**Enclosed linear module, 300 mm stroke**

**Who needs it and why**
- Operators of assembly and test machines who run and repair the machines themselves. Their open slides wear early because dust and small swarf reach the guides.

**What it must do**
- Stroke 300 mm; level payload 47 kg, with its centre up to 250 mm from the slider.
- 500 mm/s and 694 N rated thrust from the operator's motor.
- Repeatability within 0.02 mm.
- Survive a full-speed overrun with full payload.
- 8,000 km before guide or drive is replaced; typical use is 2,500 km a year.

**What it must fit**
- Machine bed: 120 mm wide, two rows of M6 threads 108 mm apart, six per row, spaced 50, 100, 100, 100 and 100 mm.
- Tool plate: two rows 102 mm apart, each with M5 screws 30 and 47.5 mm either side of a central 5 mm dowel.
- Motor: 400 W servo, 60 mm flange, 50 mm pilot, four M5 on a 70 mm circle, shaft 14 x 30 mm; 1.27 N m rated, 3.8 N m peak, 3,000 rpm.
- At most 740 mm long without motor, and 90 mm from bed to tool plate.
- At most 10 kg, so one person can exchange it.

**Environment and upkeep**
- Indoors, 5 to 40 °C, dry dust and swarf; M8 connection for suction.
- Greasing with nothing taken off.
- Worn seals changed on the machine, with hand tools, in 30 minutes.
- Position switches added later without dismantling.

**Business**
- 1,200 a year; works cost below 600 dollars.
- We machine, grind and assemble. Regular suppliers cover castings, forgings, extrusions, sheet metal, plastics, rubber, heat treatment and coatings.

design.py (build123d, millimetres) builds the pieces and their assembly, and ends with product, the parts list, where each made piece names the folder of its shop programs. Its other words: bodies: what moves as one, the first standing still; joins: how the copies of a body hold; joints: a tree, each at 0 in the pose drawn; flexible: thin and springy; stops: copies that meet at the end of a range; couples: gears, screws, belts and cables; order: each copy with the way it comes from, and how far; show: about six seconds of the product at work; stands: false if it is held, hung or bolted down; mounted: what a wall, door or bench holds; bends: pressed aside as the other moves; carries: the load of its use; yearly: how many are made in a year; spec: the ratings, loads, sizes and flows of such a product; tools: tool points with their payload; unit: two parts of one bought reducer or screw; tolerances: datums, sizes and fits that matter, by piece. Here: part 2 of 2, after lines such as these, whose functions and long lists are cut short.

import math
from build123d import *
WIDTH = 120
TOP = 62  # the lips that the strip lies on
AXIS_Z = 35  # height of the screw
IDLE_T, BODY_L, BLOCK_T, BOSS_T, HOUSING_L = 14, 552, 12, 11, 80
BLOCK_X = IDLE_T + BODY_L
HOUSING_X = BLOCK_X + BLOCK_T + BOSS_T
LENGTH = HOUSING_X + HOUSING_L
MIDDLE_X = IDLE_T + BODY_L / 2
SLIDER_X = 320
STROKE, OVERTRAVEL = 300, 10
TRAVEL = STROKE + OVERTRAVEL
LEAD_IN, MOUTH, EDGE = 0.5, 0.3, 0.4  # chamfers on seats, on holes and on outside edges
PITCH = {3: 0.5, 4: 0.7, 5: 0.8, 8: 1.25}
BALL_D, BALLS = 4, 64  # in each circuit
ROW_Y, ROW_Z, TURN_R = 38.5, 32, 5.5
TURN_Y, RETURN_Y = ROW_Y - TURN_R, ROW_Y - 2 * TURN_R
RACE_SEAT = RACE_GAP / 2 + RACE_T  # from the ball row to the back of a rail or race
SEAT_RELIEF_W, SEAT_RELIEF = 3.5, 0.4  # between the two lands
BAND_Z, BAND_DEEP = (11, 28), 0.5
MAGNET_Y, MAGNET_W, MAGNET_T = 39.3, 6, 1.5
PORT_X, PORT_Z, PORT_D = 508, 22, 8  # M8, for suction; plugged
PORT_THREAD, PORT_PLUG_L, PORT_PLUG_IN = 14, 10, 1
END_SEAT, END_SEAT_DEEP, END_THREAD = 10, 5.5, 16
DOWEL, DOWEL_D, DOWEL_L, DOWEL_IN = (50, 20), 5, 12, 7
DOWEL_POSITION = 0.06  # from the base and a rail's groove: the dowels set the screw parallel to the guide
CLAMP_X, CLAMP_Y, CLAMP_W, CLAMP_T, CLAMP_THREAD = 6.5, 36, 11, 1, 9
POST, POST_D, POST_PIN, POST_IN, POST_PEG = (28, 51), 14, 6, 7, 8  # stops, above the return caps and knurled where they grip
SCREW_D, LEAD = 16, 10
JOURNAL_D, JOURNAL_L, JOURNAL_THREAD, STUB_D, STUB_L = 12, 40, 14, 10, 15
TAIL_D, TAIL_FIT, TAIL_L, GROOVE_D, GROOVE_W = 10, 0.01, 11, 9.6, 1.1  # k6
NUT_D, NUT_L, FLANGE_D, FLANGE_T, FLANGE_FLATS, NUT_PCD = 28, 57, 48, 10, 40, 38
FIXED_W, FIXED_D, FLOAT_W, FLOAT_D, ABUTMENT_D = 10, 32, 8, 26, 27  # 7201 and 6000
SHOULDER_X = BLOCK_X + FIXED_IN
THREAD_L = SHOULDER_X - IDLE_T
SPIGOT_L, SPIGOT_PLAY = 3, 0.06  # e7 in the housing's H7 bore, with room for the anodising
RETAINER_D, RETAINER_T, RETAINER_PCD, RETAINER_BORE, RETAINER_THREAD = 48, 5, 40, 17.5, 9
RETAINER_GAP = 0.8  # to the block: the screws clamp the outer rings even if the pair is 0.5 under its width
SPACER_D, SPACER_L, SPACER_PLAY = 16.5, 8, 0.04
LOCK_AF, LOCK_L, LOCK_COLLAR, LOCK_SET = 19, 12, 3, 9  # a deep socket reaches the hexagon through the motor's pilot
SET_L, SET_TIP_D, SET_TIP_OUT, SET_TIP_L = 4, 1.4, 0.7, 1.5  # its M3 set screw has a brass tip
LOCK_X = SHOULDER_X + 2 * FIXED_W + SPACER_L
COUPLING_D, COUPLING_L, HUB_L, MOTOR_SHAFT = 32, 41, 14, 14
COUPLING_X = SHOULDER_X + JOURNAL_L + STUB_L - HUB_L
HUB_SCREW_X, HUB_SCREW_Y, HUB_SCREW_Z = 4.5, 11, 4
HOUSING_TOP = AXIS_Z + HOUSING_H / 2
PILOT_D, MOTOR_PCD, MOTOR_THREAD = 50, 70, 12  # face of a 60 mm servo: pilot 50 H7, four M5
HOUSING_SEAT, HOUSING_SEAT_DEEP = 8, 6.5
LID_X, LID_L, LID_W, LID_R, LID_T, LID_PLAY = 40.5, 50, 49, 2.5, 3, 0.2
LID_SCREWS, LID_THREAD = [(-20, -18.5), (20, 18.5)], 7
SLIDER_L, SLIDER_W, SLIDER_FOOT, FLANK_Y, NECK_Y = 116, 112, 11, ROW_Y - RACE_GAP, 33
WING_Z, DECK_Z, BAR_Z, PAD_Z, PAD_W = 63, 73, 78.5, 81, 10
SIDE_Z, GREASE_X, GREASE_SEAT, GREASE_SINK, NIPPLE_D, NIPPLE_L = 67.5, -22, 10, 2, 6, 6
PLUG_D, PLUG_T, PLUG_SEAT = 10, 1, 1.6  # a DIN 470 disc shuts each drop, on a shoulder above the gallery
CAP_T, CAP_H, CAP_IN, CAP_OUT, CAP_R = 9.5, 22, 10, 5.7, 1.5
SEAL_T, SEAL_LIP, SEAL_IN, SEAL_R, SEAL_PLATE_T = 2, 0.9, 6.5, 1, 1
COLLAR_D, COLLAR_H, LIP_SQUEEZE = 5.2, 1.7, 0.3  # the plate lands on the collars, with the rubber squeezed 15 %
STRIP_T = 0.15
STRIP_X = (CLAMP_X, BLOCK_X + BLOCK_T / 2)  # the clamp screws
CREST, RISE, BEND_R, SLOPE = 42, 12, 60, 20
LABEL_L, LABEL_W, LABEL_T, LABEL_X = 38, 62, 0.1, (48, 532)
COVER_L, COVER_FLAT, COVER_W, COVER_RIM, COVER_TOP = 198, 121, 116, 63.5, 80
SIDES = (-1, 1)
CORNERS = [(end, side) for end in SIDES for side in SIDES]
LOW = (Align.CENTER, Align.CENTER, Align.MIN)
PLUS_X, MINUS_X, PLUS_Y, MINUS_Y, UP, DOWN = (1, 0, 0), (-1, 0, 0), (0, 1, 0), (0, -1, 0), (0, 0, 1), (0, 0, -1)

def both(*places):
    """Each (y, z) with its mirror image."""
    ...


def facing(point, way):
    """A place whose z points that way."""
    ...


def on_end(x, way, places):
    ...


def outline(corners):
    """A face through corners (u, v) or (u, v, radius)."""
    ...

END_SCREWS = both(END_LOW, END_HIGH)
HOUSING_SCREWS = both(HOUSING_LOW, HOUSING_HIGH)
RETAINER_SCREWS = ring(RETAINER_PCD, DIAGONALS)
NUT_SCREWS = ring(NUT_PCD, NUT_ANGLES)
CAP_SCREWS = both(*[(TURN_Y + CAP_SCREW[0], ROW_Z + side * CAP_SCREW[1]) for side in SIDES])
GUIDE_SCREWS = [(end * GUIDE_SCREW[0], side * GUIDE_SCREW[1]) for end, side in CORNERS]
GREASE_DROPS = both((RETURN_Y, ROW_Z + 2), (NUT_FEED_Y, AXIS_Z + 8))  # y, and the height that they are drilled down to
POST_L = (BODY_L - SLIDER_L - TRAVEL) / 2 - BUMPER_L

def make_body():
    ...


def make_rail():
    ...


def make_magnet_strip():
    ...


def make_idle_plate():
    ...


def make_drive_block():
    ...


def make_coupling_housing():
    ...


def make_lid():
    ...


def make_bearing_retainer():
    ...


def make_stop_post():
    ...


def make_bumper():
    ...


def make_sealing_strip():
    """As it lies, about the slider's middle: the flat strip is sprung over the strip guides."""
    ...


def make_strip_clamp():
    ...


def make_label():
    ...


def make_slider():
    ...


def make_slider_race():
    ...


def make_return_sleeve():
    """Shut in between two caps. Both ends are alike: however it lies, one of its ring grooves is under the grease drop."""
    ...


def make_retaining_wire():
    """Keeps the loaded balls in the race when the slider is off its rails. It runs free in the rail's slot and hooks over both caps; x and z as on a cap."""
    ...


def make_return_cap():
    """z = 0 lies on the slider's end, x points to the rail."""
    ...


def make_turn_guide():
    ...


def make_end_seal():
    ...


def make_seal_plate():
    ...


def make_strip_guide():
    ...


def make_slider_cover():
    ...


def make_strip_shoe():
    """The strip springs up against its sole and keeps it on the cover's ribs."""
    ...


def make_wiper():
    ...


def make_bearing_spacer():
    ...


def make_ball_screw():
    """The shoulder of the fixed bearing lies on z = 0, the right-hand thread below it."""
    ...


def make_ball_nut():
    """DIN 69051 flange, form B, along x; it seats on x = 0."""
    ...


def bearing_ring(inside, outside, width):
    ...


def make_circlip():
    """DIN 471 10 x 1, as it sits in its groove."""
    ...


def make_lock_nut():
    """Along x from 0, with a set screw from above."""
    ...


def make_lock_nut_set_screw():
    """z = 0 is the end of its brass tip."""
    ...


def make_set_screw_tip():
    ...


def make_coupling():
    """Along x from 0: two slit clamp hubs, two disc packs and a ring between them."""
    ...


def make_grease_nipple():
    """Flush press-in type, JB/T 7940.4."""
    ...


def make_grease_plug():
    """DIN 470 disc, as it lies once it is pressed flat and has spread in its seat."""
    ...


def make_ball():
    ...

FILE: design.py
def make_dowel():
    with BuildPart() as dowel:
        Cylinder(DOWEL_D / 2, DOWEL_L, align=LOW)
        chamfer(dowel.edges().filter_by(GeomType.CIRCLE), LEAD_IN)
    return dowel.part


def fastener(profile, top, key, deep):
    """A turned screw with a hexagon socket in its top."""
    with BuildPart() as screw:
        revolve(Plane.XZ * outline(profile), Axis.Z)
        with BuildSketch(Plane.XY.offset(top)):
            RegularPolygon(key / 2, 6, major_radius=False)
        extrude(amount=-deep, mode=Mode.SUBTRACT)
    return screw.part


def shank(size, length):
    return [(0, -length), (0.38 * size, -length), (size / 2, 0.12 * size - length)]


def cap_screw(size, length):
    head, key = {3: (5.5, 2.5), 4: (7, 3), 5: (8.5, 4)}[size]
    return fastener(shank(size, length) + [(size / 2, 0), (head / 2, 0), (head / 2, 0.9 * size), (head / 2 - 0.1 * size, size), (0, size)], size, key, 0.55 * size)


def button_screw(length):
    return fastener(shank(4, length) + [(2, 0), (3.8, 0), (3.8, 0.35), (3, 2.2, 2), (0, 2.2)], 2.2, 2.5, 1.5)


def countersunk_screw(length):
    return fastener(shank(3, length) + [(1.5, -1.86), (3.36, 0), (0, 0)], 0, 2, 1.3)


def set_screw(size, length):
    return fastener(shank(size, length) + [(size / 2, 0), (0, 0)], 0, size / 2, 0.4 * length)


LAP = SLIDER_L + math.pi * TURN_R  # half a circuit
BALL_RUNS = [(k + 0.5) * 2 * LAP / BALLS - LAP for k in range(BALLS)]  # along the circuit, from the middle of the loaded row


def on_circuit(run, side):
    """The ball centre so far along a circuit, about the slider's middle."""
    turned = min(max(abs(run) - SLIDER_L / 2, 0) / TURN_R, math.pi)
    x = min(abs(run), LAP - abs(run), SLIDER_L / 2) + TURN_R * math.sin(turned)
    return Vector(math.copysign(x, run), side * (TURN_Y + TURN_R * math.cos(turned)), ROW_Z)


def on_turn(end, side, out=0):
    return Location(Plane((SLIDER_X + end * (SLIDER_L / 2 + out), side * TURN_Y, ROW_Z), x_dir=(0, side, 0), z_dir=(end, 0, 0)))


def on_row(x, side, way):
    return Location(Plane((x, side * ROW_Y, ROW_Z), x_dir=PLUS_X, z_dir=(0, way, 0)))


def on_axis(x, way=PLUS_X):
    return facing((x, 0, AXIS_Z), way)


def on_posts(out):
    return on_end(IDLE_T + out, PLUS_X, both(POST)) + on_end(BLOCK_X - out, MINUS_X, both(POST))


if __name__ == "__main__":
    rail, race, magnet, sleeve, ball, dowel = make_rail(), make_slider_race(), make_magnet_strip(), make_return_sleeve(), make_ball(), make_dowel()
    post, bumper, clamp, label, nipple = make_stop_post(), make_bumper(), make_strip_clamp(), make_label(), make_grease_nipple()
    cap, turn_guide, end_seal, seal_plate = make_return_cap(), make_turn_guide(), make_end_seal(), make_seal_plate()
    strip_guide, shoe, wiper, wire = make_strip_guide(), make_strip_shoe(), make_wiper(), make_retaining_wire()
    fixed_inner, fixed_outer = bearing_ring(JOURNAL_D, 17.1, FIXED_W), bearing_ring(17.7, FIXED_D, FIXED_W)
    m5x20, m4x25, m3x12, m3x20 = cap_screw(5, 20), cap_screw(4, 25), cap_screw(3, 12), cap_screw(3, 20)
    button, sunk, plug = button_screw(8), countersunk_screw(8), make_grease_plug()
    slider_end, retainer_x = SLIDER_X - SLIDER_L / 2, HOUSING_X + SPIGOT_L + RETAINER_GAP
    cap_stack = SLIDER_L / 2 + CAP_T + COLLAR_H + SEAL_PLATE_T
    on_journal = Location((LOCK_X + LOCK_SET, 0, AXIS_Z + JOURNAL_D / 2))
    assembly = Compound(children=[
        Location((IDLE_T, 0, 0)) * make_body(),  # Body-1
        *[on_row(MIDDLE_X, side, -side) * rail for side in SIDES],  # Rail
        *[Location((MIDDLE_X, side * MAGNET_Y, TOP)) * magnet for side in SIDES],  # Magnet strip
        *[place * dowel for place in on_end(IDLE_T + DOWEL_IN, MINUS_X, both(DOWEL)) + on_end(BLOCK_X - DOWEL_IN, PLUS_X, both(DOWEL))],  # Dowel
        facing((PORT_X + IDLE_T, BAND_DEEP + PORT_PLUG_IN - WIDTH / 2, PORT_Z), MINUS_Y) * set_screw(PORT_D, PORT_PLUG_L),  # Port plug-1
        Location((0, 0, 0)) * make_idle_plate(),  # Idle plate-1
        Location((BLOCK_X, 0, 0)) * make_drive_block(),  # Drive block-1
        *[place * m5x20 for place in on_end(END_SEAT_DEEP, MINUS_X, END_SCREWS) + on_end(BLOCK_X + BLOCK_T - END_SEAT_DEEP, PLUS_X, END_SCREWS)],  # End screw
        *[place * post for place in on_posts(0)],  # Stop post
        *[place * bumper for place in on_posts(POST_L)],  # Bumper
        Location((HOUSING_X, 0, 0)) * make_coupling_housing(),  # Coupling housing-1
        *[place * m4x25 for place in on_end(BLOCK_X + HOUSING_SEAT_DEEP, MINUS_X, HOUSING_SCREWS)],  # Housing screw
        Location((HOUSING_X + LID_X, 0, HOUSING_TOP - LID_T)) * make_lid(),  # Lid-1
        *[Location((HOUSING_X + LID_X + x, y, HOUSING_TOP - 0.04)) * sunk for x, y in LID_SCREWS],  # Lid screw
        *[on_axis(SHOULDER_X + k * FIXED_W) * fixed_outer for k in range(2)],  # Fixed bearing outer ring
        *[on_axis(SHOULDER_X + k * FIXED_W) * fixed_inner for k in range(2)],  # Fixed bearing inner ring
        on_axis(retainer_x, MINUS_X) * make_bearing_retainer(),  # Bearing retainer-1
        *[place * m3x12 for place in on_end(retainer_x + RETAINER_T, PLUS_X, RETAINER_SCREWS)],  # Retainer screw
        on_axis(IDLE_T, MINUS_X) * bearing_ring(15.7, FLOAT_D, FLOAT_W),  # Floating bearing outer ring-1
        on_axis(IDLE_T, MINUS_X) * bearing_ring(TAIL_D, 15.1, FLOAT_W),  # Floating bearing inner ring-1
        on_axis(IDLE_T - FLOAT_W, MINUS_X) * make_circlip(),  # Circlip-1
        on_axis(SHOULDER_X) * make_ball_screw(),  # Ball screw-1
        on_axis(LOCK_X - SPACER_L) * make_bearing_spacer(),  # Bearing spacer-1
        Location((LOCK_X, 0, AXIS_Z)) * make_lock_nut(),  # Lock nut-1
        on_journal * make_lock_nut_set_screw(),  # Lock nut set screw-1
        on_journal * make_set_screw_tip(),  # Set screw tip-1
        Location((COUPLING_X, 0, AXIS_Z)) * make_coupling(),  # Coupling-1
        *[Location((COUPLING_X + x, HUB_SCREW_Y, AXIS_Z + HUB_SCREW_Z)) * m3x12 for x in (HUB_SCREW_X, COUPLING_L - HUB_SCREW_X)],  # Coupling screw
        Location((SLIDER_X, 0, 0)) * make_slider(),  # Slider-1
        *[on_row(SLIDER_X, side, side) * race for side in SIDES],  # Slider race
        *[facing((SLIDER_X, side * RETURN_Y, ROW_Z), PLUS_X) * sleeve for side in SIDES],  # Return sleeve
        *[Location(on_circuit(run, side) + (SLIDER_X, 0, 0)) * ball for side in SIDES for run in BALL_RUNS],  # Guide ball
        *[on_turn(1, side, -SLIDER_L / 2) * wire for side in SIDES],  # Retaining wire
        *[on_turn(end, side) * turn_guide for end, side in CORNERS],  # Turn guide
        *[on_turn(end, side) * cap for end, side in CORNERS],  # Return cap
        *[on_turn(end, side, CAP_T) * end_seal for end, side in CORNERS],  # End seal
        *[on_turn(end, side, CAP_T + COLLAR_H) * seal_plate for end, side in CORNERS],  # Seal plate
        *[place * m3x20 for end in SIDES for place in on_end(SLIDER_X + end * cap_stack, (end, 0, 0), CAP_SCREWS)],  # Return cap screw
        Location((slider_end, 0, AXIS_Z)) * make_ball_nut(),  # Ball nut-1
        *[place * m5x20 for place in on_end(slider_end - FLANGE_T, MINUS_X, NUT_SCREWS)],  # Nut screw
        *[facing((SLIDER_X + GREASE_X, side * (SLIDER_W / 2 - GREASE_SINK), SIDE_Z), (0, side, 0)) * nipple for side in SIDES],  # Grease nipple
        *[Location((SLIDER_X + GREASE_X, y, DECK_Z - PLUG_SEAT)) * plug for y, _ in GREASE_DROPS],  # Grease plug
        *[Location((SLIDER_X, 0, 0), (0, 0, turn)) * strip_guide for turn in (180, 0)],  # Strip guide
        *[Location((SLIDER_X + x, y, TOP + RISE - 0.24)) * sunk for x, y in GUIDE_SCREWS],  # Strip guide screw
        Location((SLIDER_X, 0, 0)) * make_slider_cover(),  # Slider cover-1
        *[Location((SLIDER_X, 0, 0), (0, 0, turn)) * shoe for turn in (180, 0)],  # Strip shoe
        *[Location((SLIDER_X + end * COVER_L / 2, 0, 0), (0, 0, 90 - 90 * end)) * wiper for end in SIDES],  # Wiper
        Location((SLIDER_X, 0, 0)) * make_sealing_strip(),  # Sealing strip-1
        *[Location((x, 0, TOP + STRIP_T)) * clamp for x in STRIP_X],  # Strip clamp
        *[Location((x, side * CLAMP_Y, TOP + STRIP_T + CLAMP_T)) * button for x in STRIP_X for side in SIDES],  # Clamp screw
        *[Location((x, 0, TOP + STRIP_T)) * label for x in LABEL_X],  # Label
    ])


def copies(name, *numbers):
    """Copies of a piece: the first so many, or those from one number to another."""
    first, last = numbers if len(numbers) == 2 else (1, *numbers)
    return [f"{name}-{k}" for k in range(first, last + 1)]


def put(names, way, travel):
    return {"put": names if isinstance(names, list) else [names], "from": way, "travel": travel}


def feed(side, first):
    """The balls of a circuit are snapped in past the wire at the middle of the loaded row and pushed round, the farthest first."""
    corners = [0] + [SLIDER_L / 2 + math.radians(a) * TURN_R for a in range(0, 181, 20)]
    steps = []
    for k, run in sorted(enumerate(BALL_RUNS, first), key=lambda ball: -round(abs(ball[1]), 3)):
        way = [on_circuit(run, side)] + [on_circuit(math.copysign(c, run), side) for c in reversed(corners) if max(c, BALL_D) < abs(run)]
        steps.append({"put": [f"Guide ball-{k}"], "path": [*(tuple(b - a) for a, b in zip(way, way[1:])), (0, side * 30, 0)]})
    return steps


def made(name, material, finish, **more):
    return {name: {"folder": name.lower().replace(" ", "_"), "material": material, "finish": finish, **more}}


def thread(male, d, pitch, start, end):
    return {"male": male, "d": d, "pitch": pitch, "from": start, "to": end}


def on_both_ends(name, each=2, travel=20):
    return [put(copies(name, each), MINUS_X, travel), put(copies(name, each + 1, 2 * each), PLUS_X, travel)]


BALL_SCREW = f"ball screw and nut 16 x 10, C7, thread {THREAD_L} long, 10.8 kN, hexagon socket in the tail, nut with grease groove"
FIXED_BEARING = "angular contact ball bearing 7201 B DF, 12 x 32 x 10, of a pair matched to a light preload"
BRASS_TIPPED = "set screw with brass tip M3 x 4, socket 1.5"
ANODISED = "#e6e3e7 anodised aluminium"
IDLE_STOP, DRIVE_STOP = MIDDLE_X - TRAVEL / 2 - SLIDER_X, MIDDLE_X + TRAVEL / 2 - SLIDER_X

product = {
    "name": "Enclosed ball screw linear module, 120 wide, 300 stroke",
    "yearly": 1200,
    "pieces": {
        **made("Body", "aluminium 6063-T6", ANODISED, set=True),
        **made("Rail", "bearing steel 100Cr6", "ground steel"),
        **made("Idle plate", "aluminium 6061-T6", ANODISED),
        **made("Drive block", "aluminium 6061-T6", ANODISED),
        **made("Coupling housing", "aluminium 6063-T6", ANODISED),
        **made("Lid", "aluminium 5052-H32", "#b0adb1 anodised aluminium"),
        **made("Bearing retainer", "steel C45", "blackened steel"),
        **made("Bearing spacer", "steel C45", "blackened steel"),
        **made("Stop post", "free-cutting steel 11SMnPb30", "blackened steel"),
        **made("Bumper", "TPU", "#b5532a plastic"),
        **made("Sealing strip", "stainless spring steel 301", "#bcb8bb stainless steel", flexible=True),
        **made("Strip clamp", "stainless steel 304", "#bcb8bb stainless steel"),
        **made("Label", "PET", "white plastic"),
        **made("Slider", "aluminium 6063-T6", "#8f8a8c anodised aluminium", set=True),
        **made("Slider race", "bearing steel 100Cr6", "ground steel"),
        **made("Return sleeve", "acetal (POM)", "white plastic"),
        **made("Retaining wire", "stainless spring steel 301", "stainless steel", flexible=True),
        **made("Return cap", "acetal (POM)", "black plastic"),
        **made("Turn guide", "acetal (POM)", "black plastic"),
        **made("End seal", "rubber NBR", "black rubber"),
        **made("Seal plate", "stainless steel 304", "stainless steel"),
        **made("Strip guide", "acetal (POM)", "white plastic"),
        **made("Slider cover", "ABS", "#d9d8da plastic"),
        **made("Strip shoe", "acetal (POM)", "white plastic"),
        **made("Wiper", "rubber NBR", "black rubber"),
        "Ball screw": {"bought": BALL_SCREW, "material": "bearing steel", "finish": "bright steel", "grams": 860,
                       "threads": [thread(True, SCREW_D, LEAD, [0, 0, -THREAD_L], [0, 0, 0]), thread(True, JOURNAL_D, 1, [0, 0, JOURNAL_L - JOURNAL_THREAD], [0, 0, JOURNAL_L])]},
        "Ball nut": {"bought": BALL_SCREW, "material": "bearing steel", "finish": "grey steel", "grams": 241,
                     "threads": [thread(False, SCREW_D, LEAD, [-FLANGE_T, 0, 0], [NUT_L - FLANGE_T, 0, 0])]},
        "Fixed bearing outer ring": {"bought": FIXED_BEARING, "material": "bearing steel", "finish": "ground steel", "grams": 27},
        "Fixed bearing inner ring": {"bought": FIXED_BEARING, "material": "bearing steel", "finish": "ground steel", "grams": 9},
        "Floating bearing outer ring": {"bought": "BEARING 6000"},
        "Floating bearing inner ring": {"bought": "BEARING 6000"},
        "Circlip": {"bought": "shaft circlip DIN 471 10 x 1, groove 9.6 x 1.1", "material": "spring steel", "finish": "blackened spring steel", "grams": 0.4, "flexible": True},
        "Lock nut": {"bought": "hexagon bearing lock nut M12 x 1, 19 across flats", "material": "steel", "finish": "blackened steel", "grams": 16,
                     "threads": [thread(False, JOURNAL_D, 1, [0, 0, 0], [LOCK_L, 0, 0]), thread(False, 3, PITCH[3], [LOCK_SET, 0, LOCK_AF / 2], [LOCK_SET, 0, JOURNAL_D / 2])]},
        "Coupling": {"bought": "double disc coupling 32 x 41, clamp hubs 10 and 14, 2.5 N m rated, 5 peak", "material": "aluminium", "finish": "aluminium", "grams": 65,
                     "threads": [thread(False, 3, PITCH[3], [x, HUB_SCREW_Y, -0.5], [x, HUB_SCREW_Y, -10]) for x in (HUB_SCREW_X, COUPLING_L - HUB_SCREW_X)]},
        "Grease nipple": {"bought": "press-in ball grease nipple 6 x 6, JB/T 7940.4", "material": "steel", "finish": "blackened steel", "grams": 1},
        "Magnet strip": {"bought": "flexible ferrite magnet strip 6 x 1.5", "material": "bonded ferrite", "finish": "black rubber", "grams": 18},
        "Guide ball": {"bought": "BALL 4"},  # picked by size for each module, to a light preload; drawn at 4 with 0.02 of play
        "Dowel": {"bought": "ISO2338 5x12"},
        "End screw": {"bought": "ISO4762 M5x20", "finish": "stainless steel"},
        "Nut screw": {"bought": "ISO4762 M5x20"},
        "Housing screw": {"bought": "ISO4762 M4x25"},
        "Retainer screw": {"bought": "ISO4762 M3x12"},
        "Coupling screw": {"bought": "ISO4762 M3x12"},
        "Return cap screw": {"bought": "ISO4762 M3x20"},
        "Clamp screw": {"bought": "ISO7380 M4x8", "finish": "stainless steel"},
        "Lid screw": {"bought": "ISO10642 M3x8", "finish": "stainless steel"},
        "Strip guide screw": {"bought": "ISO10642 M3x8"},
        "Port plug": {"bought": "ISO4026 M8x10", "finish": "blackened steel"},
        "Grease plug": {"bought": "sealing disc DIN 470 10 x 1", "material": "steel", "finish": "zinc steel", "grams": 0.6},
        "Lock nut set screw": {"bought": BRASS_TIPPED, "material": "steel, 45H", "finish": "black steel", "grams": 0.12,
                               "threads": [thread(True, 3, PITCH[3], [0, 0, SET_TIP_OUT], [0, 0, SET_L])]},
        "Set screw tip": {"bought": BRASS_TIPPED, "material": "brass", "finish": "brass", "grams": 0.02},
    },
    "bodies": {
        "base": ["Body-1"],
        "screw": ["Ball screw-1", *copies("Fixed bearing inner ring", 2), "Floating bearing inner ring-1", "Circlip-1", "Bearing spacer-1", "Lock nut-1",
                  "Lock nut set screw-1", "Set screw tip-1", "Coupling-1", *copies("Coupling screw", 2)],
        "slider": ["Slider-1", "Slider cover-1", "Ball nut-1", *copies("Guide ball", 2 * BALLS), *copies("Return cap screw", 8), *copies("Nut screw", 6),
                   *[c for name in ("Slider race", "Return sleeve", "Retaining wire", "Grease nipple", "Strip guide", "Strip shoe", "Wiper") for c in copies(name, 2)],
                   *[c for name in ("Turn guide", "Return cap", "End seal", "Seal plate", "Grease plug", "Strip guide screw") for c in copies(name, 4)]],
    },
    "joins": [
        *[[c, "Body-1", "press"] for c in copies("Dowel", 4)],
        *[["Body-1", c, "stake"] for c in copies("Rail", 2)], *[["Slider-1", c, "stake"] for c in copies("Slider race", 2)],
        *[[c, "Body-1", "glue"] for c in copies("Magnet strip", 2)],
        *[[c, "Idle plate-1", "press"] for c in copies("Stop post", 2)],
        *[[c, "Drive block-1", "press"] for c in copies("Stop post", 3, 4)],
        *[[a, b, "press"] for a, b in zip(copies("Bumper", 4), copies("Stop post", 4))],
        *[[c, "Slider-1", "press"] for c in copies("Grease nipple", 2) + copies("Grease plug", 4)],
        *[[c, "Slider cover-1", "press"] for c in copies("Strip shoe", 2)],
        *[[c, "Slider cover-1", "glue"] for c in copies("Wiper", 2)],
        *[[c, "Sealing strip-1", "glue"] for c in copies("Label", 2)],
        ["Port plug-1", "Body-1", "glue"],  # thread sealant
        *[[c, "Slider-1", "glue"] for c in copies("Nut screw", 6) + copies("Return cap screw", 8) + copies("Strip guide screw", 4)],  # thread locker
        *[[c, "Drive block-1", "glue"] for c in copies("Retainer screw", 4)],  # thread locker
        ["Slider cover-1", "Slider-1", "snap"],
        ["Floating bearing inner ring-1", "Ball screw-1", "press"],
        ["Coupling-1", "Ball screw-1", "clamp"],
    ],
    "joints": [
        {"name": "travel", "type": "slide", "on": "base", "moves": "slider", "at": [SLIDER_X, 0, AXIS_Z], "axis": PLUS_X, "range": [IDLE_STOP, DRIVE_STOP]},
        {"name": "input", "type": "hinge", "on": "base", "moves": "screw", "at": [SHOULDER_X, 0, AXIS_Z], "axis": MINUS_X},
    ],
    "couples": [{"follows": "input", "drive": "travel", "ratio": 360 / LEAD, "between": ["Ball screw-1", "Ball nut-1"], "unit": True}],
    "stops": [{"joint": "travel", "at": IDLE_STOP, "between": ["Slider-1", "Bumper-1"]}, {"joint": "travel", "at": DRIVE_STOP, "between": ["Slider-1", "Bumper-3"]}],
    "bends": [["Sealing strip-1", c] for c in ["Slider-1", "Slider cover-1", *copies("Strip guide", 2), *copies("Strip guide screw", 4), *copies("Grease plug", 4),
                                               *copies("Strip shoe", 2), *copies("Wiper", 2)]],
    "tools": [{"on": "Slider-1", "at": [SLIDER_X, 0, PAD_Z], "payload_kg": 47}],
    "tolerances": {"Body": {"datums": [[BODY_L / 2, DOWEL[0], 0], [BODY_L / 2, ROW_Y + RACE_SEAT, ROW_Z + SEAT_RELIEF_W]],
                            "features": [{"at": [x, y, z], "size": "H7", "position": DOWEL_POSITION} for x in (DOWEL_IN / 2, BODY_L - DOWEL_IN / 2) for y, z in both(DOWEL)]}},
    "order": [
        # Rails and races are pressed onto their lands and roll-staked; both raceways of the body, and both of the slider, are then ground in one clamping
        {"put": ["Body-1"]}, *[{"put": [c], "path": [(0, -side * 12, 0), (0, 0, 45)]} for c, side in zip(copies("Rail", 2), SIDES)],
        put(copies("Dowel", 2), MINUS_X, 20), put(copies("Dowel", 3, 4), PLUS_X, 20), put(copies("Magnet strip", 2), UP, 10), put("Port plug-1", MINUS_Y, 20),
        {"group": "slider", "steps": [
            {"put": ["Slider-1"]}, put("Slider race-1", MINUS_Y, 30), put("Slider race-2", PLUS_Y, 30), put(copies("Return sleeve", 2), PLUS_X, 130),
            put(copies("Grease plug", 4), UP, 20), put("Grease nipple-1", MINUS_Y, 20), put("Grease nipple-2", PLUS_Y, 20),
            put(copies("Strip guide", 2), UP, 20), put(copies("Strip guide screw", 4), UP, 20),
            *on_both_ends("Turn guide"), *on_both_ends("Return cap"), put("Retaining wire-1", MINUS_Y, 30), put("Retaining wire-2", PLUS_Y, 30),
            *on_both_ends("End seal"), *on_both_ends("Seal plate"), *on_both_ends("Return cap screw", 4, 30),
            *feed(-1, 1), *feed(1, BALLS + 1)]},
        put("@slider", MINUS_X, 420),
        {"group": "screw", "steps": [
            {"put": ["Ball screw-1", "Ball nut-1"]}, put(["Floating bearing inner ring-1", "Floating bearing outer ring-1"], MINUS_X, 20), put("Circlip-1", MINUS_X, 10)]},
        put("@screw", MINUS_X, 640),
        {"group": "drive end", "steps": [
            {"put": ["Drive block-1"]},
            put(["Fixed bearing outer ring-1", "Fixed bearing inner ring-1"], PLUS_X, 30), put(["Fixed bearing outer ring-2", "Fixed bearing inner ring-2"], PLUS_X, 30),
            put("Bearing retainer-1", PLUS_X, 20), put(copies("Retainer screw", 4), PLUS_X, 20),
            put("Coupling housing-1", PLUS_X, 20), put(copies("Housing screw", 4), MINUS_X, 40),
            put(copies("Stop post", 3, 4), MINUS_X, 20), put(copies("Bumper", 3, 4), MINUS_X, 40)]},
        put("@drive end", PLUS_X, 140), put(copies("End screw", 5, 8), PLUS_X, 30),
        put("Bearing spacer-1", PLUS_X, 90), put("Lock nut-1", PLUS_X, 80),  # 10 N m, against a key in the screw's tail at the open idle end
        put(["Lock nut set screw-1", "Set screw tip-1"], UP, 40),

        put("Coupling-1", PLUS_X, 70), put(copies("Coupling screw", 2), UP, 50), put("Lid-1", UP, 10), put(copies("Lid screw", 2), UP, 20),
        # The screw centres the nut: an open setting plate on the idle end's dowels holds the floating bearing, and the slider is run up to it
        put(copies("Nut screw", 6), MINUS_X, 290),
        {"group": "idle end", "steps": [{"put": ["Idle plate-1"]}, put(copies("Stop post", 2), PLUS_X, 20), put(copies("Bumper", 2), PLUS_X, 40)]},
        put("@idle end", MINUS_X, 90), put(copies("End screw", 4), MINUS_X, 30),
        put("Sealing strip-1", UP, 30),
        {"group": "cover", "steps": [{"put": ["Slider cover-1"]}, put(copies("Wiper", 2), DOWN, 15), put(copies("Strip shoe", 2), DOWN, 15)]},
        put("@cover", UP, 30), put(copies("Strip clamp", 2), UP, 15), put(copies("Clamp screw", 4), UP, 20), put(copies("Label", 2), UP, 10),
    ],
    "show": [
        {"move": {"travel": DRIVE_STOP - OVERTRAVEL / 2}, "seconds": 1},
        {"move": {"travel": IDLE_STOP + OVERTRAVEL / 2}, "seconds": 1.6},
        {"move": {"travel": IDLE_STOP + OVERTRAVEL / 2 + STROKE / 3}, "seconds": 0.8},
        {"move": {"travel": DRIVE_STOP - OVERTRAVEL / 2}, "seconds": 1.4},
        {"move": {"travel": 0}, "seconds": 1.2},
    ],
    # Sold without a motor, so it has no drives; the user's 400 W servo gives 694 N at 500 mm/s
    "carries": [{"on": ["Slider-1"], "newtons": 461}],
    "stands": False, "mounted": ["Body-1"],
    "spec": {
        "size": [LENGTH, WIDTH, PAD_Z],
        "grams": 8000,
        "loads": [{"on": "Slider-1", "newtons": 694, "way": PLUS_X, "at": [SLIDER_X, 0, PAD_Z]}],  # thrust at 1.27 N m
        "work": [{"drive": "input", "by": "motor", "out": "travel", "travel": TRAVEL, "newtons": 694, "rated": 1270}],  # from the user's servo
        "mates": [["Coupling housing-1", f"PCD {MOTOR_PCD}"]],
    },
}
